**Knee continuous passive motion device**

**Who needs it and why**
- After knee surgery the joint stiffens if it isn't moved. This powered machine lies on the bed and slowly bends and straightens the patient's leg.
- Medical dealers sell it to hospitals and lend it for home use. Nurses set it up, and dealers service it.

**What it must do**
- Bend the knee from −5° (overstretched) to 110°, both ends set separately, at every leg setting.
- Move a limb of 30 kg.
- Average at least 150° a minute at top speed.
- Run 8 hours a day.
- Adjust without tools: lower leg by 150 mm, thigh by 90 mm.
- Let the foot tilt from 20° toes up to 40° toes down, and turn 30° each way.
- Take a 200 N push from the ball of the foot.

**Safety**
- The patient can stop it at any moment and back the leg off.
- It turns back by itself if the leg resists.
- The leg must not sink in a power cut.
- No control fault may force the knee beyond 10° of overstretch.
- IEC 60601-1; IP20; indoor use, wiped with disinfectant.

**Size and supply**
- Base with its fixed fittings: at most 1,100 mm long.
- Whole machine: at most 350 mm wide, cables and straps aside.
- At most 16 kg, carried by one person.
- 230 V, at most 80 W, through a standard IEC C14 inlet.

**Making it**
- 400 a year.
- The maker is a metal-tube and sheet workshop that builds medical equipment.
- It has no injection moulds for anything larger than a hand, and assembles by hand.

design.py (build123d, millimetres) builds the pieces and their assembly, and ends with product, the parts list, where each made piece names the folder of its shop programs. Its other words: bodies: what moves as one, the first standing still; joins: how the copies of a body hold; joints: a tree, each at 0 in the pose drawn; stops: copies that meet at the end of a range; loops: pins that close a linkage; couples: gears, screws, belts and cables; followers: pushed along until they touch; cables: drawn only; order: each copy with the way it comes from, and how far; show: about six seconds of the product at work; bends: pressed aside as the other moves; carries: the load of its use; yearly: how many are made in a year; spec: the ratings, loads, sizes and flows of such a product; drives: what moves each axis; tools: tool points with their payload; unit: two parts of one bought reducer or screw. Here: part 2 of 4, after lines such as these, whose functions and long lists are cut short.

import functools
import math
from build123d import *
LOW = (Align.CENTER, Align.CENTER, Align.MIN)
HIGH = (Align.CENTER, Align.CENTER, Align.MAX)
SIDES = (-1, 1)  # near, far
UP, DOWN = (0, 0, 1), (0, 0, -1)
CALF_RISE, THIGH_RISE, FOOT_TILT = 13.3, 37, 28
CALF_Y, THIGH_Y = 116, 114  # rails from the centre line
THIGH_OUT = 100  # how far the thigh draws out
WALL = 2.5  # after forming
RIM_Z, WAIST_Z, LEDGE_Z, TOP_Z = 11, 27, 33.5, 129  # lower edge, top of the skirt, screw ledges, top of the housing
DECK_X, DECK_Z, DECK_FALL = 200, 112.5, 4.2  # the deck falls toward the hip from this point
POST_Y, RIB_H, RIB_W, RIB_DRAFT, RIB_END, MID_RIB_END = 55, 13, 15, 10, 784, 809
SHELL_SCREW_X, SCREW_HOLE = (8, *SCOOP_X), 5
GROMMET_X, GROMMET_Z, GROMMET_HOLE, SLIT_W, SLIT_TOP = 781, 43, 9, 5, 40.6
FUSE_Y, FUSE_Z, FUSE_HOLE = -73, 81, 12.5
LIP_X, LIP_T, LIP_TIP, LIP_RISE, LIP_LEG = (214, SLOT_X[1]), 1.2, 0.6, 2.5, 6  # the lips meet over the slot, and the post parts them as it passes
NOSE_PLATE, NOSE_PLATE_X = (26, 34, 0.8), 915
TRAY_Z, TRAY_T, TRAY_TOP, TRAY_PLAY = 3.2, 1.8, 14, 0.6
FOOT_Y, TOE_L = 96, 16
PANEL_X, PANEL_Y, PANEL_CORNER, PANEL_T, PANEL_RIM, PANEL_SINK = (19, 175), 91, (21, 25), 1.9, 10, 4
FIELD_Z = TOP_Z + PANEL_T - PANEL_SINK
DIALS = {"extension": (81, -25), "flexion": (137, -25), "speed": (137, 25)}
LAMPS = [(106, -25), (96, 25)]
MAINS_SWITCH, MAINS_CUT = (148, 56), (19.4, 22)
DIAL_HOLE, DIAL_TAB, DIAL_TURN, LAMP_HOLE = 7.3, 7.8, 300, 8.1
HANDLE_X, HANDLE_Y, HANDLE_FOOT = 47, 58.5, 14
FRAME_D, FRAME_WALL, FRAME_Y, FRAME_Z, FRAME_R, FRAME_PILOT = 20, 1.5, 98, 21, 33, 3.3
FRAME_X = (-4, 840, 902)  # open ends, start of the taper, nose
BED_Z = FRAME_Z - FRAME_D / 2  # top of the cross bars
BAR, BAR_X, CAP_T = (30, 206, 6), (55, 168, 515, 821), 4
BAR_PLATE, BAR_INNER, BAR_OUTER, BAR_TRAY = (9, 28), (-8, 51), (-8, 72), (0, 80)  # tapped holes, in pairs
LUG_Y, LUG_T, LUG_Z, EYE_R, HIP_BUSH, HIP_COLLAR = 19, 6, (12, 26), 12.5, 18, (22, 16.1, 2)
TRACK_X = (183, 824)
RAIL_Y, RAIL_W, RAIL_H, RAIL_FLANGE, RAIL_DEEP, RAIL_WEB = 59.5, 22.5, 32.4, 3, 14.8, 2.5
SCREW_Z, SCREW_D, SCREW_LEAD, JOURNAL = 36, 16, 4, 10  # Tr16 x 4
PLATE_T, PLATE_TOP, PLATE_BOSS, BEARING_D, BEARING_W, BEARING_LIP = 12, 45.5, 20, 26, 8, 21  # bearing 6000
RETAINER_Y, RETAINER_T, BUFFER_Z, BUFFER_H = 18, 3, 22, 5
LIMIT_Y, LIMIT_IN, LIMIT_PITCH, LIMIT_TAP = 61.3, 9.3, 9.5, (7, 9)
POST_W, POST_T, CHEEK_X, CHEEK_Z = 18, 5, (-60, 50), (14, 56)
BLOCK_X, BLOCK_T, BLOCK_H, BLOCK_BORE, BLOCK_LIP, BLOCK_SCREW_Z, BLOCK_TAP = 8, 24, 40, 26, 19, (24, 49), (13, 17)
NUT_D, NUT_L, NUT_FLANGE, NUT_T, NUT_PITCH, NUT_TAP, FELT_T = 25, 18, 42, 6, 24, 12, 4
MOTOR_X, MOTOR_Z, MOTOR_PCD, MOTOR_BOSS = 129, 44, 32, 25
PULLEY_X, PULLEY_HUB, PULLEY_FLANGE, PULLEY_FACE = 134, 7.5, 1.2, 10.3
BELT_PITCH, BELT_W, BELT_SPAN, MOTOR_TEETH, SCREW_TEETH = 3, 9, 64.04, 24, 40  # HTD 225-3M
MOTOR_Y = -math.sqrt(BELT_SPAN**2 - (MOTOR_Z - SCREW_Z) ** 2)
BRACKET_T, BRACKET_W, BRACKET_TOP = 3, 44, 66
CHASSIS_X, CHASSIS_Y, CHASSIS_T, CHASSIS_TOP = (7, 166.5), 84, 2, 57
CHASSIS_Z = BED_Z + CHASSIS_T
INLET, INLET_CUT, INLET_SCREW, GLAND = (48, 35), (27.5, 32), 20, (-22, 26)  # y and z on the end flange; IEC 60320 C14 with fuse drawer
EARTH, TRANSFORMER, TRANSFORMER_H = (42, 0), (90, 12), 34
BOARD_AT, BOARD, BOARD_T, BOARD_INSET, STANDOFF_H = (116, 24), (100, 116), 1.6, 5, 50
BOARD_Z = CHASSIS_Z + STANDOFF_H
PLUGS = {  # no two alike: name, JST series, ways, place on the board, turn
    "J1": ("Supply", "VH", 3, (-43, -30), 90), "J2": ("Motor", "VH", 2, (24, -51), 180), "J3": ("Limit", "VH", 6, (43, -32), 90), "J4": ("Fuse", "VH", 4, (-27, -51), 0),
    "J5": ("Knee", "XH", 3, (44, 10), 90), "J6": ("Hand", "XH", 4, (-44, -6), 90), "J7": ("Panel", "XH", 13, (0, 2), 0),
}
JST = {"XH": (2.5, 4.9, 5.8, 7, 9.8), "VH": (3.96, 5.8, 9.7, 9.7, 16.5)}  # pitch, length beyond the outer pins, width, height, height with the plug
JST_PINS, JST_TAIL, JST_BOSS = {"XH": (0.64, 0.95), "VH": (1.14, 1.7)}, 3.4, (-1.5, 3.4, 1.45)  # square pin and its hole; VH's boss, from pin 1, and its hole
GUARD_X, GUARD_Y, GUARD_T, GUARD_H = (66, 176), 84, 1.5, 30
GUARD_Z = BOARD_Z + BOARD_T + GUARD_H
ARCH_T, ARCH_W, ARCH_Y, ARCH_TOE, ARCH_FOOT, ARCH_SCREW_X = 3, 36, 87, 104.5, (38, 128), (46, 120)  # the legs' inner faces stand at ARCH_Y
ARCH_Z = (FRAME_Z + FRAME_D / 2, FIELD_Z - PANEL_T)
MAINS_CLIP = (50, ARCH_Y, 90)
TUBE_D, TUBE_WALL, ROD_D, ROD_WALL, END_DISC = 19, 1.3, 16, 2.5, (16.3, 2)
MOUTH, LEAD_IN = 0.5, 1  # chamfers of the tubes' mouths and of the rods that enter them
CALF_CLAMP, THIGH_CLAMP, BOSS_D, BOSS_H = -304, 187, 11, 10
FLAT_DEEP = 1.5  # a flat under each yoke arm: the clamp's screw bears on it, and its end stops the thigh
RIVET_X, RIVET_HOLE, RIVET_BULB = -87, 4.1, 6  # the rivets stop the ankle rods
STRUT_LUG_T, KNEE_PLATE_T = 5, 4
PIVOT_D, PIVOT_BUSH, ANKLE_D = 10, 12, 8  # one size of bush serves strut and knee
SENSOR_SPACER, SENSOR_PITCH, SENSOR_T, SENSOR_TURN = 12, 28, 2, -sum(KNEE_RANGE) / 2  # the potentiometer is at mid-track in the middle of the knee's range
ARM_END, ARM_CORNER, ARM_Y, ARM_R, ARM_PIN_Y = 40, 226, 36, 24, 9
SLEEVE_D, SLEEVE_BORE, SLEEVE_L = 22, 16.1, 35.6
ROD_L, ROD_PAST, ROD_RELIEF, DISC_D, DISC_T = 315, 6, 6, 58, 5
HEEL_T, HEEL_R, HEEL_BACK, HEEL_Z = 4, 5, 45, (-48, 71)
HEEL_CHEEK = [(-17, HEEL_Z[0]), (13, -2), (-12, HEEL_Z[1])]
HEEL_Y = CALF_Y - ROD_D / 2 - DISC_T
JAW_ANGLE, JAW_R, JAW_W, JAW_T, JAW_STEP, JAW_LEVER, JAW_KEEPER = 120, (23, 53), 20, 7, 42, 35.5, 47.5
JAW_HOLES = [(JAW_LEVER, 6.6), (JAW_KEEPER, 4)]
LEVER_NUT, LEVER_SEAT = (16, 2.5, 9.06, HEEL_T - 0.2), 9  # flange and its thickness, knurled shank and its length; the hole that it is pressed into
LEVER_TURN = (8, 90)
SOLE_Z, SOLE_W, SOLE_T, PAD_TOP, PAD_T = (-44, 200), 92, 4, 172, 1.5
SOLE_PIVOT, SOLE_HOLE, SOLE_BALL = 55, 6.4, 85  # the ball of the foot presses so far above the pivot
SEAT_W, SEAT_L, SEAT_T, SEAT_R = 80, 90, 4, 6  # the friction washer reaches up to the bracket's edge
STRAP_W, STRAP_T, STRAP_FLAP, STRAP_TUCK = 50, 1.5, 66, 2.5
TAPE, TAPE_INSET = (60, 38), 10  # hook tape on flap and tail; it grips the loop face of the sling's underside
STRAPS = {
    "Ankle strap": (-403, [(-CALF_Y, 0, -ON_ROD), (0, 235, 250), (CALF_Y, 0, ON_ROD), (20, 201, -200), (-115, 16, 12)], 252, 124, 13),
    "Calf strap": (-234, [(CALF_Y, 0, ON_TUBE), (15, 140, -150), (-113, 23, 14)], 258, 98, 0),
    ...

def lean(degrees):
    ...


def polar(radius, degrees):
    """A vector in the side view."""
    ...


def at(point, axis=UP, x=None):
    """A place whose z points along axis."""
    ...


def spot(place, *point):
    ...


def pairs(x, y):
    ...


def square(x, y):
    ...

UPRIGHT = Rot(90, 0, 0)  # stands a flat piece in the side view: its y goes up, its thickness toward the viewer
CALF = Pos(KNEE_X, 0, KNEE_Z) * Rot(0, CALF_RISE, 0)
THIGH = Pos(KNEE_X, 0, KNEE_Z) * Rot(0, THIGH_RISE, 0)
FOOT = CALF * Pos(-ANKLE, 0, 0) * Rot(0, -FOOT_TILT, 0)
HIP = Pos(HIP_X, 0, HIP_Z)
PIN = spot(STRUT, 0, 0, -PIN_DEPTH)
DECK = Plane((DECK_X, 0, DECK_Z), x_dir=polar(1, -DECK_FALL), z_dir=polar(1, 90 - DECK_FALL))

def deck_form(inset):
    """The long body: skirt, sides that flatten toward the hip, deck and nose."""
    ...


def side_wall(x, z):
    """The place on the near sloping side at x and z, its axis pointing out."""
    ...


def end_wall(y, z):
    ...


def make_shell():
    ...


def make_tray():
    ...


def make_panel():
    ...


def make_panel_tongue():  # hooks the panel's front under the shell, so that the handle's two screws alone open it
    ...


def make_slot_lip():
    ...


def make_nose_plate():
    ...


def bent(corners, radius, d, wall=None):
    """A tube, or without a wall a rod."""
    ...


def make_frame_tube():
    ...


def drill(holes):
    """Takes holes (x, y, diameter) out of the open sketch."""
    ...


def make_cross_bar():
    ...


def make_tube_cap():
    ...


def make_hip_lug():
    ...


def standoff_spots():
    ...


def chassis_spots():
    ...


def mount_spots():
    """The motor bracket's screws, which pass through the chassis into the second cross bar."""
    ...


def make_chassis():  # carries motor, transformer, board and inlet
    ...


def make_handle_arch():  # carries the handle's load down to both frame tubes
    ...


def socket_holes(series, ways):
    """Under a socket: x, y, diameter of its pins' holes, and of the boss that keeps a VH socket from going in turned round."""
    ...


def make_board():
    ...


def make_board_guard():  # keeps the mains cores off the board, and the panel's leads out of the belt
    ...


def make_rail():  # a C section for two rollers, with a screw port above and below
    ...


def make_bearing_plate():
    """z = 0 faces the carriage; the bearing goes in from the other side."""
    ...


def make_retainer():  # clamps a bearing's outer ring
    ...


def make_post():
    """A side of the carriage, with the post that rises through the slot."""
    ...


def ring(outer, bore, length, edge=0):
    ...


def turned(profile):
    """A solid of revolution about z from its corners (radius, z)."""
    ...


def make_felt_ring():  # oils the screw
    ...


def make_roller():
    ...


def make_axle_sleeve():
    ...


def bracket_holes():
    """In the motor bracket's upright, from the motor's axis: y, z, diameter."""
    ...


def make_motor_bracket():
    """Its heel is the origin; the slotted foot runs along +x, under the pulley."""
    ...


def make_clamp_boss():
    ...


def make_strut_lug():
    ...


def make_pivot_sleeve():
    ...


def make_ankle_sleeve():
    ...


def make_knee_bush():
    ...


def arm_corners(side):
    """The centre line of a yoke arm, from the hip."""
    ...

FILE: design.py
def arm_flat(side):
    """The middle of a yoke arm's flat, from the hip; z points out of it."""
    middle = spot(THIGH, THIGH_CLAMP - THIGH_OUT / 2, side * THIGH_Y, FLAT_DEEP - ROD_D / 2) - HIP.position
    return Plane(middle, x_dir=polar(1, -THIGH_RISE), z_dir=polar(1, -90 - THIGH_RISE))


def flat_outline():
    with BuildSketch() as outline:
        RectangleRounded(THIGH_OUT + 6.1, ROD_D, 3.2)  # for an M6 screw
    return outline.sketch


def make_far_yoke_arm():
    corners, flat = arm_corners(1), arm_flat(1) * flat_outline()
    with BuildPart() as arm:
        add(bent(corners, ARM_R, ROD_D))
        chamfer([face.edge() for face in arm.faces().filter_by(GeomType.PLANE)], LEAD_IN)
        with Locations((0, ARM_PIN_Y, 0)):  # drilled together with the sleeve, in a fixture that holds both arms parallel
            Cylinder(2, ROD_D + 2, mode=Mode.SUBTRACT)
        extrude(flat, amount=ROD_D / 2, mode=Mode.SUBTRACT)
    return arm.part


def make_near_yoke_arm():
    return mirror(make_far_yoke_arm(), Plane.XZ)


def make_hip_sleeve():  # joins the two arms between the lugs
    with BuildPart() as sleeve:
        with Locations((0, 0, -SLEEVE_L / 2)):
            add(ring(SLEEVE_D, SLEEVE_BORE, SLEEVE_L, 0.5))
        with Locations(*[(0, 0, side * ARM_PIN_Y) for side in SIDES]):
            Cylinder(2, SLEEVE_D + 2, rotation=(0, 90, 0), mode=Mode.SUBTRACT)
    return sleeve.part


def make_hip_collar():
    return ring(*HIP_COLLAR)


def make_ankle_rod():
    with BuildPart() as rod:
        add(ring(ROD_D, ROD_D - 2 * ROD_WALL, ROD_L))
        chamfer(rod.edges().group_by(Axis.Z)[-1].sort_by(SortBy.RADIUS)[-1], LEAD_IN)
        with Locations(at((0, 0, ROD_PAST), (1, 0, 0))):  # room for the tip of the ankle's screw
            Cylinder(ROD_RELIEF / 2, ROD_D, align=LOW, mode=Mode.SUBTRACT)
    return rod.part


def make_ankle_disc():
    return ring(DISC_D, 5, DISC_T)


def cheek_holes():
    """In each cheek of the heel bracket, from the ankle: x, z, diameter."""
    lever, keeper = polar(JAW_LEVER, JAW_ANGLE), polar(JAW_KEEPER, JAW_ANGLE)
    return [(0, 0, ANKLE_D + 0.1), (lever.X, lever.Z, LEVER_SEAT), (keeper.X, keeper.Z, 4.3)]


def cheek_outline(back):
    with BuildSketch() as outline:
        Polygon((back, HEEL_Z[0]), *HEEL_CHEEK, (back, HEEL_Z[1]), align=None)
        for corner, radius in zip(HEEL_CHEEK, (6, 14, 6)):
            fillet(outline.vertices().sort_by_distance((*corner, 0))[0], radius)
    return outline.sketch


def make_heel_bracket():
    outline = cheek_outline(-HEEL_BACK - 1)
    with BuildPart() as bracket:
        for inset, mode in ((0, Mode.ADD), (HEEL_T, Mode.SUBTRACT)):
            with BuildSketch() as channel:
                with Locations((inset - HEEL_BACK, 0)):
                    Rectangle(80, 2 * (HEEL_Y - inset), align=(Align.MIN, Align.CENTER))
                fillet(channel.vertices().group_by(Axis.X)[0], HEEL_R + HEEL_T - inset)
            extrude(amount=100, both=True, mode=mode)
        with BuildSketch(Plane.XZ):
            add(outline)
            drill(cheek_holes())
        extrude(amount=HEEL_Y + 1, both=True, mode=Mode.INTERSECT)
        with Locations(at((-HEEL_BACK, 0, SOLE_PIVOT), (-1, 0, 0))):
            Hole(SOLE_HOLE / 2, HEEL_T)
    return bracket.part


def make_clamp_jaw():
    """Along x from the ankle; z = 0 lies on the disc, and the heel stands on the cheek, where the tip of its screw keeps it from turning."""
    with BuildPart() as jaw:
        with Locations((JAW_R[0], 0, -DISC_T)):
            Box(JAW_R[1] - JAW_R[0], JAW_W, DISC_T + JAW_T, align=(Align.MIN, Align.CENTER, Align.MIN))
        with Locations((JAW_STEP, 0, 0)):
            Box(JAW_STEP, JAW_W, DISC_T, align=(Align.MAX, Align.CENTER, Align.MAX), mode=Mode.SUBTRACT)
        for x, d in JAW_HOLES:
            with Locations((x, 0, JAW_T)):
                Hole(d / 2)
    return jaw.part


def make_lever_nut():
    flange, t, shank, length = LEVER_NUT
    return turned([(3, -length), (shank / 2 - 0.4, -length), (shank / 2, 0.4 - length), (shank / 2, 0), (flange / 2, 0), (flange / 2, t - 0.5), (flange / 2 - 0.5, t), (3, t)])


def make_foot_plate():
    with BuildPart() as plate:
        with BuildSketch():
            with Locations((0, SOLE_Z[0] - SOLE_PIVOT)):
                RectangleRounded(SOLE_W, SOLE_Z[1] - SOLE_Z[0], 8, align=(Align.CENTER, Align.MIN))
            drill([(0, 0, 6)])
        extrude(amount=SOLE_T)
    return plate.part


def make_sole_pad():
    with BuildPart() as pad:
        with BuildSketch():
            with Locations((0, SOLE_Z[0] + 4 - SOLE_PIVOT)):
                RectangleRounded(SOLE_W - 4, PAD_TOP - SOLE_Z[0] - 4, 3, align=(Align.CENTER, Align.MIN))
        extrude(amount=PAD_T)
    return pad.part


def make_friction_washer():  # a hard, wide seat that the sole's knob draws onto the bracket: its edges take the foot's moment, and the stud only pulls
    with BuildPart() as seat:
        with BuildSketch():
            with Locations((0, HEEL_Z[1] - SOLE_PIVOT)):
                RectangleRounded(SEAT_W, SEAT_L, SEAT_R, align=(Align.CENTER, Align.MAX))
            drill([(0, 0, SOLE_HOLE)])
        extrude(amount=SEAT_T)
    return seat.part


def strap_folds(name):
    """A strap's start (y, z, heading), and its folds: the straight before, the angle, the radius of its middle, the slant."""
    _, circles, tail, _, slant = STRAPS[name]
    headings, runs = [], []
    for (y0, z0, r0), (y1, z1, r1) in zip(circles, circles[1:]):
        span = math.hypot(y1 - y0, z1 - z0)
        headings.append(math.degrees(math.atan2(z1 - z0, y1 - y0) - math.asin((r1 - r0) / span)))
        runs.append(math.sqrt(span**2 - (r1 - r0) ** 2))
    turns = [math.copysign((b - a) * math.copysign(1, c[2]) % 360, c[2]) for a, b, c in zip(headings, [*headings[1:], tail], circles[1:])]
    sling = [(run, turn, abs(c[2]), slant if c is circles[-1] else 0) for run, turn, c in zip(runs, turns, circles[1:])]
    # The loop: a flap lies with its hook tape against the sling's underside, tucks away from it and runs round the rail
    (y, z, r), gap, first = circles[0], 2 * STRAP_T, math.radians(headings[0])
    hand, both = math.copysign(1, r), abs(r) + STRAP_TUCK
    tuck = math.acos((gap + STRAP_TUCK - abs(r)) / math.hypot(both, gap)) - math.atan2(gap, both)
    out, aside = both * math.sin(tuck) + gap * math.cos(tuck) + STRAP_FLAP, hand * gap - r
    start = (y + out * math.cos(first) - aside * math.sin(first), z + out * math.sin(first) + aside * math.cos(first), headings[0] + 180)
    return start, [(STRAP_FLAP, -hand * math.degrees(tuck), STRAP_TUCK, 0), (gap, hand * (180 + math.degrees(tuck)), abs(r), 0), *sling]


def strap_start(name):
    """The plane of a strap's first straight: x runs along the strap, z is its thickness."""
    y, z, heading = strap_folds(name)[0]
    way = Vector(0, math.cos(math.radians(heading)), math.sin(math.radians(heading)))
    return Plane((0, y, z), x_dir=way, z_dir=(0, -way.Z, way.Y))


def rolled(turn, radius, slant, share=1):
    """Where a fold has carried a strap after a share of its angle."""
    line, centre = Vector(lean(slant), 1, 0).normalized(), Vector(0, 0, math.copysign(radius, turn))
    drift = line * (math.radians(abs(turn)) * radius * lean(slant))
    return Pos(drift * share + centre) * Location((0, 0, 0), -line, turn * share) * Pos(-centre)


def strap(name):
    """A loop-faced band: a loop on one rail, a sling between the rails, and a tail that hangs open; in use it is drawn round the other rail and pressed to the sling."""
    place, parts, half, slope = strap_start(name).location, [], STRAP_W / 2, 0

    def straight(length, end_slope, round_end=False):
        with BuildPart() as band:
            with BuildSketch(Plane.XY.offset(-STRAP_T / 2)) as outline:
                Polygon((slope * -half, -half), (length + end_slope * -half, -half), (length + end_slope * half, half), (slope * half, half), align=None)
                if round_end:
                    fillet(outline.vertices().group_by(Axis.X)[-1], half - 1)
            extrude(amount=STRAP_T)
        return place * band.part

    for run, turn, radius, slant in strap_folds(name)[1]:
        parts.append(straight(run, lean(slant)))
        place, slope = place * Pos(run, 0, 0), lean(slant)
        axis = Axis((0, 0, math.copysign(radius, turn)), (-slope, -1, 0))
        edge = Face(Wire.make_polygon([(slope * y, y, z) for y, z in ((-half, -STRAP_T / 2), (half, -STRAP_T / 2), (half, STRAP_T / 2), (-half, STRAP_T / 2))]))
        parts.append(place * (Solid.make_loft([(rolled(turn, radius, slant, k / 8) * edge).outer_wire() for k in range(9)]) if slant else Solid.revolve(edge, abs(turn), axis if turn > 0 else axis.reverse())))
        place = place * rolled(turn, radius, slant)
    parts.append(straight(STRAPS[name][3], 0, round_end=True))
    with BuildPart() as band:
        add(parts)
    return band.part


def tape_places(name):
    """On a strap's flap and on its tail, each on the inside of the fold round its rail."""
    folds, flap = strap_folds(name)[1], strap_start(name).location
    tail = functools.reduce(lambda place, fold: place * Pos(fold[0], 0, 0) * rolled(*fold[1:]), folds, flap)
    ends = ((flap, STRAP_FLAP / 2, folds[1][1]), (tail, STRAPS[name][3] - TAPE_INSET - TAPE[0] / 2, folds[-1][1]))
    return [place * Pos(x, 0, math.copysign(STRAP_T, turn) - STRAP_T / 2) for place, x, turn in ends]


def make_hook_tape():  # sewn on with a box stitch
    with BuildPart() as tape:
        with BuildSketch():
            RectangleRounded(*TAPE, 3)
        extrude(amount=STRAP_T)
    return tape.part


def make_ankle_strap():
    return strap("Ankle strap")


def make_calf_strap():
    return strap("Calf strap")


def make_knee_strap():
    return strap("Knee strap")


def make_thigh_strap():
    return strap("Thigh strap")


def make_hip_strap():
    return strap("Hip strap")


# ---------------------------------------------------------------- bought parts

SCREW_HEADS = {  # diameter, height, socket; then the straight share of the height and the crown's share of the diameter
    "ISO4762": ({4: (7, 4, 3), 5: (8.5, 5, 4)}, 0.9, 0.9),
    "ISO7380": ({4: (7.6, 2.2, 2.5), 5: (9.5, 2.75, 3), 6: (10.5, 3.3, 4)}, 0.15, 0.6),
    "ISO7045": ({2: (4, 1.6, 0), 3: (5.6, 2.4, 0), 4: (8, 3.1, 0)}, 0.45, 0.6),
    "TAPPING": ({4.2: (8, 3.5, 0)}, 0.5, 0.6),
}
WASHERS = {4: (9, 4.3, 0.8), 5: (10, 5.3, 1), 6: (12, 6.4, 1.6)}
TOOTHED_WASHERS = {4: (8, 4.3, 0.5), 5: (10, 5.3, 0.6)}  # DIN 6798 A
CLINCH_NUTS = {3: (4.2, 6.3, 1.5), 4: (5.4, 7.9, 2), 5: (6.4, 8.7, 2)}
KNOB_D, KNOB_H, KNOB_HUB, KNOB_STUD = 32, 21, 10, 16  # DIN 6336
LEVER_STUD = 20
POT_FLAT = 1.5
SCREW_END, SCREW_FLAT = PULLEY_X - 0.5, 1
HAND_SWITCH, HAND_D, HAND_L, HAND_BEAD = (291, -132), 32, 71, 0.4


def hexagon(across, bore, height):
    with BuildPart() as nut:
        with BuildSketch():
            RegularPolygon(across / 2, 6, major_radius=False)
            Circle(bore / 2, mode=Mode.SUBTRACT)
        extrude(amount=height)
    return nut.part


def make_screw(standard, d, length):
    sizes, straight, crown = SCREW_HEADS[standard]
    head, height, socket = sizes[d]
    tip = 0.8 * d if standard == "TAPPING" else 0.1 * d
    with BuildPart() as screw:
        add(turned([(0, -length), (max(0.4, d / 2 - tip), -length), (d / 2, tip - length), (d / 2, 0), (head / 2, 0), (head / 2, straight * height), (crown * head / 2, height), (0, height)]))
        with BuildSketch(Plane.XY.offset(height)):
            if socket:
                RegularPolygon(socket / 2, 6, major_radius=False)
            else:
                Rectangle(0.5 * head, 0.12 * head)
                Rectangle(0.12 * head, 0.5 * head)
        extrude(amount=-0.55 * height, mode=Mode.SUBTRACT)
    return screw.part


def make_inlet_screw():
    return turned([(0, -8), (1.5, -8), (1.5, -1.86), (3.36, 0), (0, 0)])


def make_set_screw(d, length):
    with BuildPart() as screw:
        Cylinder(d / 2, length, align=HIGH)
        with BuildSketch():
            RegularPolygon(d / 4, 6, major_radius=False)
        extrude(amount=-2, mode=Mode.SUBTRACT)
    return screw.part


def make_cover_screw():
    with BuildPart() as screw:
        add(turned([(0, -30), (2, -30), (2, 0), (3.5, 0), (3.5, 2.2), (3.1, 2.6), (0, 2.6)]))
        with Locations((0, 0, 2.6)):
            Box(8, 1.1, 1.2, align=HIGH, mode=Mode.SUBTRACT)
    return screw.part


def make_washer(d):
    return ring(*WASHERS[d])


def make_toothed_washer(d):
    outside, bore, t = TOOTHED_WASHERS[d]
    with BuildPart() as washer:
        add(ring(outside, bore, t))
        with PolarLocations(outside / 2, 14):
            Box(0.2 * outside, 0.3, t, align=LOW, mode=Mode.SUBTRACT)
    return washer.part


def make_lock_nut():
    with BuildPart() as nut:
        add(hexagon(10, 6, 5.2))
        add(ring(9.4, 6, 7))
    return nut.part


def make_clinch_nut(d):
    shank, body, height = CLINCH_NUTS[d]
    return turned([(d / 2, -0.9), (shank / 2, -0.9), (shank / 2, 0), (body / 2, 0), (body / 2, height), (d / 2, height)])


def make_stud(d, length):
    return turned([(0, 0), (d / 2, 0), (d / 2, length - 0.5), (d / 2 - 0.5, length), (0, length)])


def make_rubber_foot():
    return turned([(0, -TRAY_Z), (8.4, -TRAY_Z), (10, 0), (0, 0)])


def make_bush(bore, length, flange):
    inner, outer = bore / 2 + 0.04, bore / 2 + 1
    return turned([(inner, 1 - length), (outer - 0.4, 1 - length), (outer, 1.7 - length), (outer, 0), (flange / 2, 0), (flange / 2, 1), (inner + 0.3, 1), (inner, 0.7)])


def make_stop_rivet():
    return turned([(0, -7), (2, -7), (RIVET_BULB / 2, -4), (RIVET_BULB / 2, -1.9), (RIVET_HOLE / 2, -1.6), (RIVET_HOLE / 2, 0), (4, 0), (4, 0.5), (2.6, 1.2), (1.2, 1.4), (1.2, -1), (0, -1)])


def make_circlip():
    with BuildPart() as clip:
        with BuildSketch():
            with Locations((0, 0.4)):
                Circle(6.2)
            with Locations((0, -5.2)):
                RectangleRounded(8.4, 4.6, 1.5)
            Rectangle(2.4, 10, align=(Align.CENTER, Align.MAX), mode=Mode.SUBTRACT)
            drill([(0, 0, 9.6), (-2.7, -6, 1.5), (2.7, -6, 1.5)])
        extrude(amount=1)
    return clip.part


def make_spring_pin():
    with BuildPart() as pin:
        add(ring(4, 2.4, 20, 0.4))
        Box(0.5, 4, 20, align=(Align.CENTER, Align.MAX, Align.MIN), mode=Mode.SUBTRACT)
    return pin.part


def make_grommet(hole, bore, panel, flange, lip=2):
    rim, back = hole / 2 + 2, hole / 2 + lip
    return turned([(bore / 2, flange), (rim - 0.6, flange), (rim, flange - 0.6), (rim, 0), (hole / 2, 0), (hole / 2, -panel), (back, -panel), (back - 0.6, -panel - flange), (bore / 2, -panel - flange)])


def make_buffer():
    return turned([(0, -10), (2, -10), (2, 0), (5, 0), (5, BUFFER_H - 1), (4, BUFFER_H), (0, BUFFER_H)])


def make_tube_plug(d, wall):
    bore = d / 2 - wall
    ribs = [corner for z in (-3, -6, -9) for corner in ((bore - 0.6, z), (bore + 0.15, z), (bore + 0.15, z - 0.4), (bore - 0.6, z - 1.2))]
    return turned([(0, 1.5), (d / 2 - 1, 1.5), (d / 2, 0), (bore - 0.6, 0), *ribs, (bore - 0.6, -11), (bore - 1.8, -11), (bore - 1.8, -1), (0, -1)])


def make_lead_screw():  # from the pulley's end: journal with flat and circlip groove, Tr16 x 4 thread, journal
    seat, shoulder, end = TRACK_X[0] - PLATE_T, TRACK_X[0] - PLATE_T + BEARING_W, TRACK_X[1] + PLATE_T - BEARING_W - 1
    r = JOURNAL / 2
    corners = [(0, SCREW_END), (r - 0.5, SCREW_END), (r, SCREW_END + 0.5), (r, seat - 1.1), (4.8, seat - 1.1), (4.8, seat), (r, seat), (r, shoulder), (6.5, shoulder), (6.5, shoulder + 2), (SCREW_D / 2, shoulder + 4),
               (SCREW_D / 2, end - 4), (6.5, end - 2), (6.5, end), (r, end), (r, end + 10.5), (r - 0.5, end + 11), (0, end + 11)]
    with BuildPart() as screw:
        add(turned([(radius, x - SCREW_END) for radius, x in corners]))
        with Locations((r - SCREW_FLAT, 0, 0)):
            Box(r, JOURNAL, 12, align=(Align.MIN, Align.CENTER, Align.MIN), mode=Mode.SUBTRACT)
    return screw.part


def make_lead_nut():
    with BuildPart() as nut:
        add(turned([(SCREW_D / 2, -NUT_L), (NUT_D / 2, -NUT_L), (NUT_D / 2, 0), (NUT_FLANGE / 2, 0), (NUT_FLANGE / 2, NUT_T), (SCREW_D / 2, NUT_T)]))
        with Locations(*square(NUT_PITCH / 2, NUT_PITCH / 2)):
            Cylinder(2.25, NUT_T, align=LOW, mode=Mode.SUBTRACT)
    return nut.part


def make_gearbox():
    with BuildPart() as box:
        Cylinder(21, 41.5, align=HIGH)
        chamfer(box.edges().filter_by(GeomType.CIRCLE), 0.4)
        Cylinder(MOTOR_BOSS / 2, 2.5, align=LOW)
        with PolarLocations(MOTOR_PCD / 2, 4, 45):
            Cylinder(2, 8, align=HIGH, mode=Mode.SUBTRACT)
        Cylinder(4.1, 16, mode=Mode.SUBTRACT)
    return box.part


def make_motor():
    with BuildPart() as motor:
        with Locations((0, 0, -41.5)):
            Cylinder(20.9, 67, align=HIGH)
        fillet(motor.edges().sort_by(Axis.Z)[0], 1.2)
        with Locations((0, 0, -108.5)):
            Cylinder(6.7, 2, align=HIGH)
            with Locations((13.8, 0), (-13.8, 0)):
                Box(0.5, 3.8, 6, align=HIGH)  # terminals
    return motor.part


def make_motor_shaft():
    with BuildPart() as shaft:
        add(turned([(0, -8), (4, -8), (4, 21.6), (3.6, 22), (0, 22)]))
        with Locations((4 - SCREW_FLAT, 0, 6)):
            Box(4, 8, 16, align=(Align.MIN, Align.CENTER, Align.MIN), mode=Mode.SUBTRACT)
    return shaft.part


def pitch_radius(teeth):
    return teeth * BELT_PITCH / (2 * math.pi)


def make_pulley(teeth, bore, hub, set_screw):
    tip, length = pitch_radius(teeth) - 0.38, PULLEY_HUB + 2 * PULLEY_FLANGE + PULLEY_FACE
    with BuildPart() as pulley:
        Cylinder(hub / 2, PULLEY_HUB, align=LOW)
        with Locations((0, 0, PULLEY_HUB), (0, 0, length - PULLEY_FLANGE)):
            Cylinder(round(tip + 2), PULLEY_FLANGE, align=LOW)
        with BuildSketch(Plane.XY.offset(PULLEY_HUB + PULLEY_FLANGE)):
            Circle(tip)
            with PolarLocations(tip - 0.3, teeth):
                Circle(1, mode=Mode.SUBTRACT)
        extrude(amount=PULLEY_FACE)
        Cylinder(bore / 2, length, align=LOW, mode=Mode.SUBTRACT)
        with Locations(at((0, 0, PULLEY_HUB / 2), (1, 0, 0))):
            Cylinder(set_screw / 2, hub, align=LOW, mode=Mode.SUBTRACT)
    return pulley.part


def make_belt():
    with BuildPart() as belt:
        for grow, mode in ((0.8, Mode.ADD), (-0.38, Mode.SUBTRACT)):
            r0, r1 = pitch_radius(MOTOR_TEETH) + grow, pitch_radius(SCREW_TEETH) + grow
            sin = (r0 - r1) / BELT_SPAN
            a, b = [(x + r * sin, r * math.sqrt(1 - sin**2)) for x, r in ((0, r0), (BELT_SPAN, r1))]
            with BuildSketch():
                with BuildLine():
                    Line(a, b)
                    ThreePointArc(b, (BELT_SPAN + r1, 0), (b[0], -b[1]))
                    Line((b[0], -b[1]), (a[0], -a[1]))
                    ThreePointArc((a[0], -a[1]), (-r0, 0), a)
                make_face()
            extrude(amount=BELT_W / 2, both=True, mode=mode)
    return belt.part


LIMIT_HINGE, LIMIT_T = (-8.6, 7.6, 3.2), 6.4
LIMIT_LUGS = {"COM": -8, "NO": 0.8, "NC": 8}  # from the hinge's end, as on the Omron SS-5GL2


def make_limit_switch():
    with BuildPart() as case:
        with BuildSketch():
            with Locations((0, 2.2)):
                Rectangle(19.8, 10.2)
            drill([(side * LIMIT_PITCH / 2, 0, 2.35) for side in SIDES])
        extrude(amount=LIMIT_T)
        with Locations(LIMIT_HINGE):
            Cylinder(0.65, 3.8, mode=Mode.SUBTRACT)
        with Locations(*[(x, -6.1, LIMIT_T / 2) for x in LIMIT_LUGS.values()]):
            Box(0.5, 6.4, 3.2)  # terminals
    return case.part


def make_limit_lever():
    with BuildPart() as lever:
        with Locations(Location(LIMIT_HINGE, (0, 0, 12.5))):
            Cylinder(0.6, 3.6)
            with Locations((8, 0)):
                Box(16, 0.3, 3.6)
            with Locations((16, 1.6)):
                Box(2, 3.5, 3.6)
            with Locations((16, 3.4)):
                Cylinder(2.4, 3)
    return lever.part


def make_star_knob():
    with BuildPart() as knob:
        with BuildSketch(Plane.XY.offset(KNOB_HUB)) as star:
            Circle(KNOB_D / 2)
            with PolarLocations(KNOB_D * 0.56, 7):
                Circle(KNOB_D * 0.15, mode=Mode.SUBTRACT)
            fillet(star.vertices(), 2)
        extrude(amount=KNOB_H - KNOB_HUB)
        with Locations((0, 0, KNOB_H - KNOB_D * 0.9)):
            Sphere(KNOB_D * 0.9, mode=Mode.INTERSECT)
        fillet(knob.faces().sort_by(Axis.Z)[-1].edges(), 1)
        Cylinder(6, KNOB_HUB, align=LOW)
        Cylinder(3.5, 13, align=LOW, mode=Mode.SUBTRACT)
    return knob.part


def make_knob_stud():
    return turned([(0, -KNOB_STUD), (2.4, -KNOB_STUD), (3, 0.6 - KNOB_STUD), (3, 0), (3.5, 0), (3.5, 13), (0, 13)])


def make_knob_bush():
    return turned([(3, 0), (3.5, 0), (3.5, 13), (0, 13), (0, 12), (3, 12)])

def make_lever_stud():
    with BuildPart() as stud:
        add(turned([(0, -LEVER_STUD), (2.4, -LEVER_STUD), (3, 0.6 - LEVER_STUD), (3, 0), (5, 0), (5, 4), (2.5, 4), (2.5, 18), (3.2, 18), (3.2, 22), (0, 22)]))
        fillet(stud.edges().sort_by(Axis.Z)[-1], 2)  # the domed, slotted screw that keeps the handle on
        with Locations((0, 0, 22)):
            Box(7, 1, 1.2, align=HIGH, mode=Mode.SUBTRACT)
    return stud.part


def make_clamp_lever():
    with BuildPart() as lever:
        for x, z, width, thickness in ((0, 13, 11, 9), (14, 17, 9, 6.5), (45, 27, 8.5, 6)):
            with BuildSketch(Plane.YZ.offset(x)):
                with Locations((0, z)):
                    RectangleRounded(width, thickness, 1.5)
        loft(ruled=True)
        add(turned([(0, 4), (7, 4), (6.2, 19), (5.2, 20), (0, 20)]))
        with Locations((0, 0, 20)):
            CounterBoreHole(2.5, 3.2, 2)
    return lever.part


def make_potentiometer(bush):
    """Its front plate lies on z = 0; the lugs point to -y."""
    with BuildPart() as body:
        Cylinder(8.25, 8.5, align=HIGH)
        fillet(body.edges().sort_by(Axis.Z)[0], 0.8)
        with Locations((0, -6.25, -2.6)):
            Box(14, 12.5, 1.4)
        with Locations(*[(x, -8.75, -3.55) for x in (-5, 0, 5)]):
            Box(2.2, 17.5, 0.5)
        Cylinder(3.5, bush, align=LOW)
        with Locations((DIAL_TAB, 0, 0.5)):
            Box(0.9, 2.4, 2)
        with Locations((0, 0, -1.5)):
            Cylinder(3.06, bush + 2, align=LOW, mode=Mode.SUBTRACT)
    return body.part


def make_pot_shaft(length, flat):
    with BuildPart() as shaft:
        add(turned([(0, -1.4), (3, -1.4), (3, length - 0.5), (2.5, length), (0, length)]))
        with Locations((0, POT_FLAT, length)):
            Box(8, 4, flat, align=(Align.CENTER, Align.MIN, Align.MAX), mode=Mode.SUBTRACT)
    return shaft.part


def make_dial_knob():
    with BuildPart() as knob:
        add(turned([(6.2, 0), (10.5, 0), (10.5, 2.5), (9.3, 19), (8.5, 19), (8.5, 17), (0, 17), (0, 3), (6.2, 3)]))
        with PolarLocations(10.3, 16):
            with Locations(Location((0, 0, 3), (0, -4, 0))):
                Cylinder(0.6, 14.5, align=LOW, mode=Mode.SUBTRACT)  # flutes
        with BuildSketch():
            Circle(3)
            with Locations((0, POT_FLAT)):
                Rectangle(8, 4, align=(Align.CENTER, Align.MIN), mode=Mode.SUBTRACT)
        extrude(amount=15, mode=Mode.SUBTRACT)
        Cylinder(3.1, 7.5, align=LOW, mode=Mode.SUBTRACT)
    return knob.part


def make_dial_cap():
    with BuildPart() as cap:
        add(turned([(0, 17), (8.5, 17), (8.5, 19.6), (7.9, 20.2), (0, 20.2)]))
        with Locations((-5, 0, 20.2)):
            Box(6, 1, 0.4, align=HIGH, mode=Mode.SUBTRACT)  # pointer
    return cap.part


def make_lamp():
    with BuildPart() as lamp:
        add(turned([(0, -18), (4, -18), (4, 0), (5.75, 0), (5.75, 0.6), (3.2, 2.6), (2.5, 2.6), (2.5, -2), (0, -2)]))
        with Locations((-1.6, 0, -18), (1.6, 0, -18)):
            Cylinder(0.65, 5, align=HIGH)
    return lamp.part


def make_lamp_lens():
    with BuildPart() as lens:
        add(turned([(0, -2), (2.5, -2), (2.5, 5), (0, 5)]))
        fillet(lens.edges().sort_by(Axis.Z)[-1], 2.2)
    return lens.part


SWITCH_BODY, SWITCH_TABS, SWITCH_DEEP = (18.9, 21.7), [(x, y) for x in (0, 7) for y in (-5.5, 5.5)], 20


def make_mains_switch():
    with BuildPart() as housing:
        with BuildSketch():
            RectangleRounded(21, 24, 1)
        extrude(amount=3)
        with BuildSketch():
            RectangleRounded(*SWITCH_BODY, 1)
        extrude(amount=-12.5)
        with BuildSketch(Plane.XZ):  # snaps behind the panel
            Polygon((9.4, -9), (10.3, -PANEL_T - 0.6), (10.3, -PANEL_T), (9.4, -PANEL_T), align=None)
            mirror(about=Plane.YZ)
        extrude(amount=4.8, both=True)
        with Locations((0, 0, -4.6)):
            Box(16.9, 20.3, 10, align=LOW, mode=Mode.SUBTRACT)
        with Locations(at((0, 0, 1.5), (0, 1, 0))):
            Cylinder(0.65, 21.2, mode=Mode.SUBTRACT)
        with Locations(*[(x, y, -SWITCH_DEEP) for x, y in SWITCH_TABS]):
            Box(0.8, 4.8, 7.5, align=LOW)
    return housing.part


def boot(size, radius, floor, top, window):
    """A soft cup over a part's tabs, as moulded: it is stretched 5% over a body of this size. Window: the middle and the size of the opening for the cores."""
    grip = round(0.026 * size[0], 1)
    with BuildPart() as cup:
        with BuildSketch(Plane.XY.offset(floor)):
            RectangleRounded(size[0] - 2 * grip, size[1] - 2 * grip, radius - grip)
        extrude(amount=top - floor)
        offset(amount=1.6, openings=cup.faces().sort_by(Axis.Z)[-1])
        with Locations(window[0]):
            Box(*window[1], mode=Mode.SUBTRACT)
    return cup.part


def make_switch_boot():
    return boot(SWITCH_BODY, 1, -SWITCH_DEEP - 6, -9.2, ((-SWITCH_BODY[0] / 2, 0, -SWITCH_DEEP), (4, 16, 11)))


def make_rocker():
    """About its pivot, level."""
    with BuildPart() as rocker:
        with BuildSketch(Plane.XZ):
            Circle(8.3)
            Polygon((0, 3), (-8.3, 4.5), (-8.3, -2), (8.3, -2), (8.3, 4.5), align=None, mode=Mode.INTERSECT)
        extrude(amount=10, both=True)
        Cylinder(0.6, 21.1, rotation=(90, 0, 0))
    return rocker.part


def make_switch_hood():
    with BuildPart() as hood:
        with BuildSketch(Plane.XY.offset(3)):
            RectangleRounded(19.4, 22.8, 1.5)
        extrude(amount=8)
        offset(amount=-0.6, openings=hood.faces().sort_by(Axis.Z)[0])
    return hood.part


def make_handle():
    foot, top, height, ridge = HANDLE_Y + 7, HANDLE_Y - 6, 48, 1.5
    with BuildPart() as handle:
        with BuildSketch(Plane.YZ) as side:
            Polygon((-foot, 0), (foot, 0), (foot, HANDLE_FOOT), (top, height), (-top, height), (-foot, HANDLE_FOOT), align=None)
            Rectangle(2 * (top - 7), 2 * (height - 10), mode=Mode.SUBTRACT)
            fillet(side.vertices().filter_by(lambda v: v.Y > HANDLE_FOOT + 1), 3)
        extrude(amount=13, both=True)
        with BuildSketch(Plane.XZ) as end:
            Polygon((-13, 0), (13, 0), (11.8, height - ridge), (0, height), (-11.8, height - ridge), align=None)
            fillet(end.vertices().group_by(Axis.Y)[1], 2)
        extrude(amount=foot, both=True, mode=Mode.INTERSECT)
        with BuildSketch():  # the ridge runs on down both ends
            Polygon((0, -foot), (13, ridge - foot), (13, foot - ridge), (0, foot), (-13, foot - ridge), (-13, ridge - foot), align=None)
        extrude(amount=height, mode=Mode.INTERSECT)
        with Locations(*[(0, side * (top + 8), HANDLE_FOOT) for side in SIDES]):
            Box(19, 16, height, align=LOW, mode=Mode.SUBTRACT)  # pockets for the screws
        with Locations(*pairs(0, HANDLE_Y)):
            Cylinder(2.75, HANDLE_FOOT, align=LOW, mode=Mode.SUBTRACT)
    return handle.part


FUSE_DEEP = 34


def make_fuse_holder():
    with BuildPart() as holder:
        add(turned([(0, 6 - FUSE_DEEP), (5, 6 - FUSE_DEEP), (5, -10), (6, -10), (6, 0), (7.5, 0), (7.5, 2.5), (7.2, 2.5), (6, 12.4), (5.4, 13), (0, 13)]))
        with Locations((0, -3, -FUSE_DEEP), (0, 3, -FUSE_DEEP)):
            Box(4.8, 0.8, 6, align=LOW)
        with Locations((0, 0, 13)):
            Box(9, 1.2, 1.5, align=HIGH, mode=Mode.SUBTRACT)
    return holder.part


INLET_BODY, INLET_BEHIND, INLET_DEEP = (INLET_CUT[0] - 0.4, INLET_CUT[1] - 0.4), 24, 32
INLET_PINS = {"live": (-7, 3), "neutral": (7, 3), "earth": (0, 7)}


def make_inlet():
    with BuildPart() as inlet:
        with BuildSketch():
            RectangleRounded(31, 36, 2)
            SlotCenterToCenter(2 * INLET_SCREW, 10)
        extrude(amount=3)
        with BuildSketch():
            RectangleRounded(*INLET_BODY, 2.3)
        extrude(amount=-INLET_BEHIND)
        with BuildSketch(Plane.XY.offset(3)):
            with Locations((0, 5)):
                Polygon((-12.3, -8.3), (12.3, -8.3), (12.3, 3.3), (7.3, 8.3), (-7.3, 8.3), (-12.3, 3.3), align=None)
        extrude(amount=-16.5, mode=Mode.SUBTRACT)
        with BuildSketch(Plane.XY.offset(3)):  # the drawer with both fuses
            with Locations((0, -10.2)):
                Rectangle(24, 8)
                Rectangle(23, 7, mode=Mode.SUBTRACT)
        extrude(amount=-1.5, mode=Mode.SUBTRACT)
        with Locations(*[(x, y, -14) for x, y in INLET_PINS.values()]):
            Box(2, 4, 15.5, align=LOW)
            Box(0.8, 4.8, INLET_DEEP - 14, align=HIGH)
        with Locations(*[(side * INLET_SCREW, 0, 3) for side in SIDES]):
            CounterSinkHole(1.7, 3.36, counter_sink_angle=90)
    return inlet.part


def make_inlet_boot():
    return boot(INLET_BODY, 2.3, -INLET_DEEP - 4, -8, ((0, INLET_BODY[1] / 2, 2 - INLET_DEEP), (20, 4, 7)))


def make_gland():
    with BuildPart() as gland:
        add(turned([(2.1, -6), (5.3, -6), (6, -5.3), (6, 12), (6.7, 12), (6.4, 16), (4.4, 19), (2.1, 19)]))
        with Locations((0, 0, 0), (0, 0, 7.5)):
            add(hexagon(14, 11, 4.6))
    return gland.part


def make_ring_terminal():
    with BuildPart() as terminal:
        with BuildSketch():
            Circle(4.25)
            Rectangle(8, 3.4, align=(Align.MIN, Align.CENTER))
            drill([(0, 0, 4.3)])
        extrude(amount=0.8)
        with Locations(at((7.5, 0, 2), (1, 0, 0))):
            add(ring(4.9, 2.6, 10.5))
    return terminal.part


def make_standoff():
    with BuildPart() as standoff:
        with BuildSketch():
            RegularPolygon(2.75, 6, major_radius=False)
        extrude(amount=STANDOFF_H)
        with Locations((0, 0, 0), (0, 0, STANDOFF_H - 8)):
            Cylinder(1.5, 8, align=LOW, mode=Mode.SUBTRACT)
    return standoff.part


def make_guard_spacer():
    with BuildPart() as spacer:
        with BuildSketch():
            RegularPolygon(2.75, 6, major_radius=False)
        extrude(amount=GUARD_H)
        Cylinder(1.5, 6, align=HIGH)
        with Locations((0, 0, GUARD_H)):
            Hole(1.5, 8)
    return spacer.part


def plug_outline(series, ways, play):
    """A plug's section, with the two ribs that key it."""
    pitch, ends, width, _, _ = JST[series]
    with BuildSketch() as outline:
        Rectangle((ways - 1) * pitch + ends - 1.6 - play, width - 1.6 - play)
        with Locations(*[(side * (ways - 1) * pitch / 2, 0) for side in SIDES]):
            Rectangle(1.4 - play, width / 2, align=(Align.CENTER, Align.MIN))
    return outline.sketch


def make_socket(series, ways):
    (pitch, ends, width, height, _), room = JST[series], Pos(0, 0, 2) * plug_outline(series, ways, 0)
    with BuildPart() as socket:
        Box((ways - 1) * pitch + ends, width, height, align=LOW)
        extrude(room, amount=height, mode=Mode.SUBTRACT)
        for x, y, d in socket_holes(series, ways):
            with Locations((x, y)):
                if y:
                    Cylinder(d / 2 - 0.1, 2, align=HIGH)
                else:
                    Box(JST_PINS[series][0], JST_PINS[series][0], JST_TAIL, align=HIGH)
    return socket.part


def make_plug(series, ways):
    (pitch, _, _, _, height), outline = JST[series], Pos(0, 0, 2) * plug_outline(series, ways, 0.2)
    with BuildPart() as plug:
        extrude(outline, amount=height - 2)
        with Locations((0, 0, height)):
            with GridLocations(pitch, 0, ways, 1):
                Box(0.8 * pitch, pitch, 1, align=HIGH, mode=Mode.SUBTRACT)
    return plug.part


TRANSFORMER_D = 82


def make_transformer():
    with BuildPart() as transformer:
        Cylinder(TRANSFORMER_D / 2, TRANSFORMER_H, align=LOW)
        fillet(transformer.edges().filter_by(GeomType.CIRCLE), 7)
        Cylinder(2.65, TRANSFORMER_H, align=LOW, mode=Mode.SUBTRACT)  # through the potted centre
    return transformer.part


def make_cable_clip():
    with BuildPart() as clip:
        Box(16, 18, 1.2, align=LOW)
        with BuildSketch(Plane.YZ):
            with Locations((0, 3.7)):
                RectangleRounded(13, 7.4, 2.5)
                RectangleRounded(10.6, 5, 1.3, mode=Mode.SUBTRACT)
        extrude(amount=4, both=True)
    return clip.part


CORD_D = 3.6


def make_cable_tie():
    """Drawn tight round a cord that runs along z."""
    r = CORD_D / 2
    with BuildPart() as tie:
        with Locations((r + 1.8, r + 0.5, 0)):  # the head, with its slot and the tail cut flush
            Box(3.6, 5, 4.7)
            Box(3.6, 2, 3.1, mode=Mode.SUBTRACT)
            Box(3.6, 1, 2.5)
        with BuildSketch():
            Circle(r + 1)
            Rectangle(r + 1, r + 1, align=(Align.MIN, Align.MIN))
            Circle(r, mode=Mode.SUBTRACT)
        extrude(amount=1.25, both=True)
    return tie.part


def make_hand_switch():
    """Along z from its neck, with the cord's sleeve behind."""
    r = HAND_D / 2
    with BuildPart() as pear:
        with BuildSketch(Plane.XZ):
            with BuildLine():
                Polyline((7, 0), (3.6, 0), (3, -36), (0, -36), (0, HAND_L - 8), (4.1, HAND_L - 8), (4.1, HAND_L), (7, HAND_L))
                RadiusArc((7, HAND_L), (r, HAND_L - 7), 10)
                Polyline((r, HAND_L - 7), (r, HAND_L - 9), (r + HAND_BEAD, HAND_L - 9.5), (r + HAND_BEAD, HAND_L - 10.5), (r, HAND_L - 11), (r, 36))
                RadiusArc((r, 36), (7, 0), 76.5)
            make_face()
        revolve(axis=Axis.Z)
    return pear.part


def make_hand_button():
    return turned([(0, HAND_L - 5), (4, HAND_L - 5), (4, HAND_L + 3.5), (3.5, HAND_L + 4), (0, HAND_L + 4)])


# ---------------------------------------------------------------- places

AHEAD, BACK = (1, 0, 0), (-1, 0, 0)  # toward the hip, toward the controls
TRACK_MID = sum(TRACK_X) / 2
FEET = [*pairs(BAR_X[0], FOOT_Y), *pairs(BAR_X[-1], FOOT_Y), *pairs(FRAME_X[2] + TOE_L / 4, LUG_Y + LUG_T / 2)]
CHASSIS_SCREWS, MOUNT_SCREWS = [Pos(x, y, CHASSIS_Z) for x, y in chassis_spots()], [Pos(x, y, CHASSIS_Z + BRACKET_T) for x, y in mount_spots()]
SHELL_SCREWS = [Pos(x, side * FRAME_Y, LEDGE_Z) for x in SHELL_SCREW_X for side in SIDES]
SOCKETS = {key: Pos(*BOARD_AT, BOARD_Z + BOARD_T) * Pos(*place) * Rot(0, 0, turn) for key, (_, _, _, place, turn) in PLUGS.items()}
HEADERS = {key: (series, ways) for key, (_, series, ways, _, _) in PLUGS.items()}
PLATES = [at((x, 0, SCREW_Z), (side, 0, 0), (0, side, 0)) for x, side in zip(TRACK_X, SIDES)]  # motor end, hip end
LIMITS = [plate * at((-LIMIT_Y, PLATE_TOP - SCREW_Z, LIMIT_IN), (0, 1, 0)) for plate in PLATES]
BLOCK = at((PIN.X + BLOCK_X - BLOCK_T / 2, 0, SCREW_Z), BACK, (0, -1, 0))
SCREW = at((SCREW_END, 0, SCREW_Z), AHEAD, UP)
MOTOR = at((MOTOR_X, MOTOR_Y, MOTOR_Z), AHEAD, (0, 1, 0))
MOTOR_SHAFT = at((MOTOR_X, MOTOR_Y, MOTOR_Z), AHEAD, UP)
BELT = at((PULLEY_X + PULLEY_HUB + PULLEY_FLANGE + PULLEY_FACE / 2, MOTOR_Y, MOTOR_Z), AHEAD, (0, -MOTOR_Y, SCREW_Z - MOTOR_Z))
MAINS_INLET = at((CHASSIS_X[0], *INLET), BACK, (0, -1, 0))
POTS = [Pos(x, y, FIELD_Z - PANEL_T) for x, y in DIALS.values()]
SWITCH = Pos(*MAINS_SWITCH, FIELD_Z)
FUSE, GROMMET = end_wall(FUSE_Y, FUSE_Z), side_wall(GROMMET_X, GROMMET_Z)
TIE = GROMMET * Pos(0, 0, -WALL - 4.4)
PEAR = at((*HAND_SWITCH, HAND_D / 2 + HAND_BEAD), AHEAD)
POST_OUT, POST_IN = POST_Y + POST_T / 2, POST_Y - POST_T / 2
KNEE_IN = CALF_Y + TUBE_D / 2
SENSOR = CALF * Pos(0, -KNEE_IN - KNEE_PLATE_T, 0) * UPRIGHT  # the near plate's outer face
BRIDGE = SENSOR * Pos(0, 0, SENSOR_SPACER) * Rot(0, 0, SENSOR_TURN)
KNEE_POT = BRIDGE * at((0, 0, SENSOR_T), DOWN, (0, 1, 0))
KNEE_PINS = [THIGH * at((0, side * THIGH_Y, 0), (0, side, 0), (0, 0, side)) for side in SIDES]  # a blade in the welding jig holds the near pin's slot square to its thigh tube
CLAMPS = [*[CALF * Pos(CALF_CLAMP, side * CALF_Y, 0) for side in SIDES], *[THIGH * at((THIGH_CLAMP, side * THIGH_Y, 0), DOWN) for side in SIDES]]
KNOBS = [place * Pos(0, 0, ROD_D / 2 + KNOB_STUD - sunk) for place, sunk in zip(CLAMPS, (0, 0, FLAT_DEEP, FLAT_DEEP))]
SLINGS = {name: link * Pos(STRAPS[name][0], 0, 0) for name, link in zip(STRAPS, (CALF, CALF, CALF, THIGH, THIGH))}
TAPES = [SLINGS[name] * place for name in STRAPS for place in tape_places(name)]
JAWS = [FOOT * Rot(0, -JAW_ANGLE, 0) * at((0, side * (HEEL_Y + DISC_T), 0), (0, side, 0)) for side in SIDES]
LEVERS = [at(spot(jaw, JAW_LEVER, 0, JAW_T + WASHERS[6][2]), (0, side, 0), polar(1, turn)) for jaw, side, turn in zip(JAWS, SIDES, LEVER_TURN)]
SOLE = FOOT * at((HEEL_T + SEAT_T - HEEL_BACK, 0, SOLE_PIVOT), AHEAD)
SOLE_KNOB = FOOT * at((-HEEL_BACK, 0, SOLE_PIVOT), BACK)


def outward(frame, y, x=0, z=0):
    """A place on each side of a frame, y from its middle, pointing out."""
    return [frame * at((x, side * y, z), (0, side, 0)) for side in SIDES]


def inward(frame, y, x=0, z=0):
    return [frame * at((x, side * y, z), (0, -side, 0)) for side in SIDES]


def upright(frame, y, thickness, x=0, z=0):
    """A flat piece on each side of a frame, its inner face y from the middle."""
    return [frame * Pos(x, face, z) * UPRIGHT for face in (-y, y + thickness)]


def nose_plate_place():
    point, normal = max(deck_form(0).find_intersection_points(Axis((NOSE_PLATE_X, 0, 200), DOWN)), key=lambda hit: hit[0].Z)
    return at(point, normal, Vector(0, 1, 0).cross(normal))


if __name__ == "__main__":
    CARRIAGE, BED, DECK_TOP = Pos(PIN.X, 0, 0), Pos(0, 0, BED_Z), DECK.location * Pos(sum(LIP_X) / 2 - DECK_X, 0, RIB_H)
    bar, cap, lug, rail, lip, post, roller = make_cross_bar(), make_tube_cap(), make_hip_lug(), make_rail(), make_slot_lip(), make_post(), make_roller()
    plate, retainer, axle_sleeve, felt, tape = make_bearing_plate(), make_retainer(), make_axle_sleeve(), make_felt_ring(), make_hook_tape()
    boss, strut_lug, knee_bush = make_clamp_boss(), make_strut_lug(), make_knee_bush()
    rod, disc, jaw, lever_nut, pivot_sleeve, ankle_sleeve = make_ankle_rod(), make_ankle_disc(), make_clamp_jaw(), make_lever_nut(), make_pivot_sleeve(), make_ankle_sleeve()
    star_knob, knob_stud, lever, lever_stud, circlip, lock_nut = make_star_knob(), make_knob_stud(), make_clamp_lever(), make_lever_stud(), make_circlip(), make_lock_nut()
    pot, pot_shaft, pot_nut, dial, dial_cap, lamp, lens = make_potentiometer(7), make_pot_shaft(20, 10), hexagon(10, 7, 2.5), make_dial_knob(), make_dial_cap(), make_lamp(), make_lamp_lens()
    m3_screw, m4_screw, m5_screw, tapping_screw = make_screw("ISO7045", 3, 8), make_screw("ISO7380", 4, 6), make_screw("ISO7380", 5, 8), make_screw("TAPPING", 4.2, 13)
    assembly = Compound(children=[
        Pos(0, 0, FRAME_Z) * make_frame_tube(),  # Frame tube
        *[Pos(x, 0, BED_Z - BAR[2]) * bar for x in BAR_X],  # Cross bar
        *[at((FRAME_X[0], side * FRAME_Y, FRAME_Z), BACK, (0, -1, 0)) * cap for side in SIDES],  # Tube cap
        *[place * lug for place in upright(HIP, LUG_Y, LUG_T)],  # Hip lug
        *[place * make_bush(ROD_D, LUG_T, 24) for place in inward(HIP, LUG_Y)],  # Hip bush
        Pos() * make_tray(),  # Tray
        *[at((x, side * BAR_TRAY[1], TRAY_Z), DOWN) * m4_screw for x in BAR_X for side in SIDES],  # Tray screw
        *[Pos(x, y, TRAY_Z) * make_rubber_foot() for x, y in FEET],  # Rubber foot
        Pos() * make_shell(),  # Shell
        *[place * make_washer(4) for place in SHELL_SCREWS],  # Shell washer
        *[place * Pos(0, 0, WASHERS[4][2]) * tapping_screw for place in SHELL_SCREWS],  # Shell screw
        *[DECK_TOP * Pos(0, side * POST_Y, 0) * Rot(0, 0, turn) * lip for side in SIDES for turn in (0, 180)],  # Slot lip
        nose_plate_place() * make_nose_plate(),  # Nose plate
        GROMMET * make_grommet(GROMMET_HOLE, 4.2, WALL, 2, lip=0.6),  # Cable grommet
        TIE * make_cable_tie(),  # Cord grip
        FUSE * make_fuse_holder(),  # Fuse holder
        FUSE * Pos(0, 0, -WALL - 3) * hexagon(14, 12, 3),  # Fuse holder nut
        Pos() * make_panel(),  # Panel
        Pos() * make_panel_tongue(),  # Panel tongue
        Pos(HANDLE_X, 0, FIELD_Z) * make_handle(),  # Handle
        *[Pos(x, y, FIELD_Z + HANDLE_FOOT) * make_screw("ISO4762", 5, 25) for x, y in pairs(HANDLE_X, HANDLE_Y)],  # Handle screw
        Pos() * make_handle_arch(),  # Handle arch
        *[at((x, y, ARCH_Z[1] - ARCH_T), DOWN) * make_clinch_nut(5) for x, y in pairs(HANDLE_X, HANDLE_Y)],  # Handle nut
        *[Pos(x, side * FRAME_Y, ARCH_Z[0] + ARCH_T) * tapping_screw for x in ARCH_SCREW_X for side in SIDES],  # Arch screw
        at(MAINS_CLIP, (0, -1, 0), UP) * make_cable_clip(),  # Mains clip
        *[place * pot for place in POTS],  # Dial pot
        *[place * pot_shaft for place in POTS],  # Dial shaft
        *[place * Pos(0, 0, PANEL_T) * pot_nut for place in POTS],  # Dial nut
        *[place * Pos(0, 0, PANEL_T + 3) * dial for place in POTS],  # Dial knob
        *[place * Pos(0, 0, PANEL_T + 3) * dial_cap for place in POTS[:2]],  # Green cap
        POTS[2] * Pos(0, 0, PANEL_T + 3) * dial_cap,  # Orange cap
        Pos(*LAMPS[0], FIELD_Z) * lamp,  # Run lamp
        Pos(*LAMPS[0], FIELD_Z) * lens,  # Yellow lens
        Pos(*LAMPS[1], FIELD_Z) * lamp,  # Fault lamp
        Pos(*LAMPS[1], FIELD_Z) * lens,  # Red lens
        *[Pos(x, y, FIELD_Z - PANEL_T - 3) * hexagon(12, 8, 3) for x, y in LAMPS],  # Lamp nut
        SWITCH * make_mains_switch(),  # Mains switch
        SWITCH * Pos(0, 0, 1.5) * Rot(0, -10, 0) * make_rocker(),  # Rocker
        SWITCH * make_switch_hood(),  # Switch hood
        SWITCH * make_switch_boot(),  # Switch boot
        Pos() * make_chassis(),  # Chassis
        *[place * make_toothed_washer(5) for place in CHASSIS_SCREWS],  # Chassis washer
        *[place * Pos(0, 0, TOOTHED_WASHERS[5][2]) * m5_screw for place in CHASSIS_SCREWS],  # Chassis screw
        MAINS_INLET * make_inlet(),  # Mains inlet
        MAINS_INLET * make_inlet_boot(),  # Inlet boot
        *[MAINS_INLET * Pos(side * INLET_SCREW, 0, 3) * make_inlet_screw() for side in SIDES],  # Inlet screw
        *[MAINS_INLET * at((side * INLET_SCREW, 0, -CHASSIS_T), DOWN) * make_clinch_nut(3) for side in SIDES],  # Inlet nut
        at((CHASSIS_X[0], *GLAND), BACK) * make_gland(),  # Gland
        at((CHASSIS_X[0] + CHASSIS_T, *GLAND), AHEAD) * hexagon(15, 12, 2.8),  # Gland nut
        BED * Pos(*EARTH) * make_stud(4, 10),  # Earth stud
        Pos(*EARTH, CHASSIS_Z) * make_toothed_washer(4),  # Earth washer
        Pos(*EARTH, CHASSIS_Z + 0.5) * Rot(0, 0, 90) * make_ring_terminal(),  # Earth terminal
        Pos(*EARTH, CHASSIS_Z + 1.3) * hexagon(7, 4, 3.2),  # Earth nut
        Pos(*TRANSFORMER, CHASSIS_Z) * make_transformer(),  # Transformer
        Pos(*TRANSFORMER, CHASSIS_Z + TRANSFORMER_H) * make_washer(5),  # Transformer washer
        Pos(*TRANSFORMER, CHASSIS_Z + TRANSFORMER_H + 1) * make_screw("ISO4762", 5, 40),  # Transformer screw
        at((*TRANSFORMER, BED_Z), DOWN) * make_clinch_nut(5),  # Transformer nut
        *[Pos(x, y, CHASSIS_Z) * make_standoff() for x, y in standoff_spots()],  # Standoff
        *[BED * Pos(x, y) * make_stud(3, 8) for x, y in standoff_spots()],  # Standoff stud
        Pos(*BOARD_AT, BOARD_Z) * make_board(),  # Control board
        SOCKETS["J1"] * make_socket(*HEADERS["J1"]),  # Supply socket
        SOCKETS["J1"] * make_plug(*HEADERS["J1"]),  # Supply plug
        SOCKETS["J2"] * make_socket(*HEADERS["J2"]),  # Motor socket
        SOCKETS["J2"] * make_plug(*HEADERS["J2"]),  # Motor plug
        SOCKETS["J3"] * make_socket(*HEADERS["J3"]),  # Limit socket
        SOCKETS["J3"] * make_plug(*HEADERS["J3"]),  # Limit plug
        SOCKETS["J4"] * make_socket(*HEADERS["J4"]),  # Fuse socket
        SOCKETS["J4"] * make_plug(*HEADERS["J4"]),  # Fuse plug
        SOCKETS["J5"] * make_socket(*HEADERS["J5"]),  # Knee socket
        SOCKETS["J5"] * make_plug(*HEADERS["J5"]),  # Knee plug
        SOCKETS["J6"] * make_socket(*HEADERS["J6"]),  # Hand socket
        SOCKETS["J6"] * make_plug(*HEADERS["J6"]),  # Hand plug
        SOCKETS["J7"] * make_socket(*HEADERS["J7"]),  # Panel socket
        SOCKETS["J7"] * make_plug(*HEADERS["J7"]),  # Panel plug
        *[Pos(x, y, BOARD_Z + BOARD_T) * make_guard_spacer() for x, y in standoff_spots()],  # Guard spacer
        Pos(*BOARD_AT, GUARD_Z) * make_board_guard(),  # Board guard
        *[Pos(x, y, GUARD_Z + GUARD_T) * m3_screw for x, y in standoff_spots()],  # Guard screw
        Pos(MOTOR_X, MOTOR_Y, CHASSIS_Z) * make_motor_bracket(),  # Motor bracket
        *[place * make_toothed_washer(5) for place in MOUNT_SCREWS],  # Mount washer
        *[place * Pos(0, 0, TOOTHED_WASHERS[5][2]) * make_screw("ISO7380", 5, 10) for place in MOUNT_SCREWS],  # Mount screw
        MOTOR * make_motor(),  # Motor
        MOTOR * make_gearbox(),  # Gearbox
        MOTOR_SHAFT * make_motor_shaft(),  # Motor shaft
        *[MOTOR * Pos(y, z, BRACKET_T) * make_screw("ISO7380", 4, 8) for y, z, _ in bracket_holes()[1:]],  # Motor screw
        MOTOR_SHAFT * Pos(0, 0, PULLEY_X - MOTOR_X) * make_pulley(MOTOR_TEETH, 8, 16, 4),  # Motor pulley
        Pos(PULLEY_X + PULLEY_HUB / 2, MOTOR_Y, MOTOR_Z + 4 - SCREW_FLAT + 5) * make_set_screw(4, 5),  # Motor set screw
        BELT * make_belt(),  # Belt
        SCREW * Pos(0, 0, PULLEY_X - SCREW_END) * make_pulley(SCREW_TEETH, JOURNAL, 28, 5),  # Screw pulley
        Pos(PULLEY_X + PULLEY_HUB / 2, 0, SCREW_Z + JOURNAL / 2 - SCREW_FLAT + 10) * make_set_screw(5, 10),  # Pulley set screw
        SCREW * make_lead_screw(),  # Lead screw
        PLATES[0] * Pos(0, 0, PLATE_T) * circlip,  # Screw circlip
        *[Pos(TRACK_MID, side * RAIL_Y, BED_Z) * Rot(0, 0, 90 - side * 90) * rail for side in SIDES],  # Rail
        *[place * plate for place in PLATES],  # Bearing plate
        *[place * Pos(0, 0, PLATE_T - BEARING_W) * ring(BEARING_D, 15.7, BEARING_W, 0.3) for place in PLATES],  # Bearing outer ring
        *[place * Pos(0, 0, PLATE_T - BEARING_W) * ring(15.1, JOURNAL, BEARING_W) for place in PLATES],  # Bearing inner ring
        *[place * Pos(0, 0, PLATE_T) * retainer for place in PLATES],  # Retainer
        *[place * Pos(side * RETAINER_Y, 0, PLATE_T + RETAINER_T) * m3_screw for place in PLATES for side in SIDES],  # Retainer screw
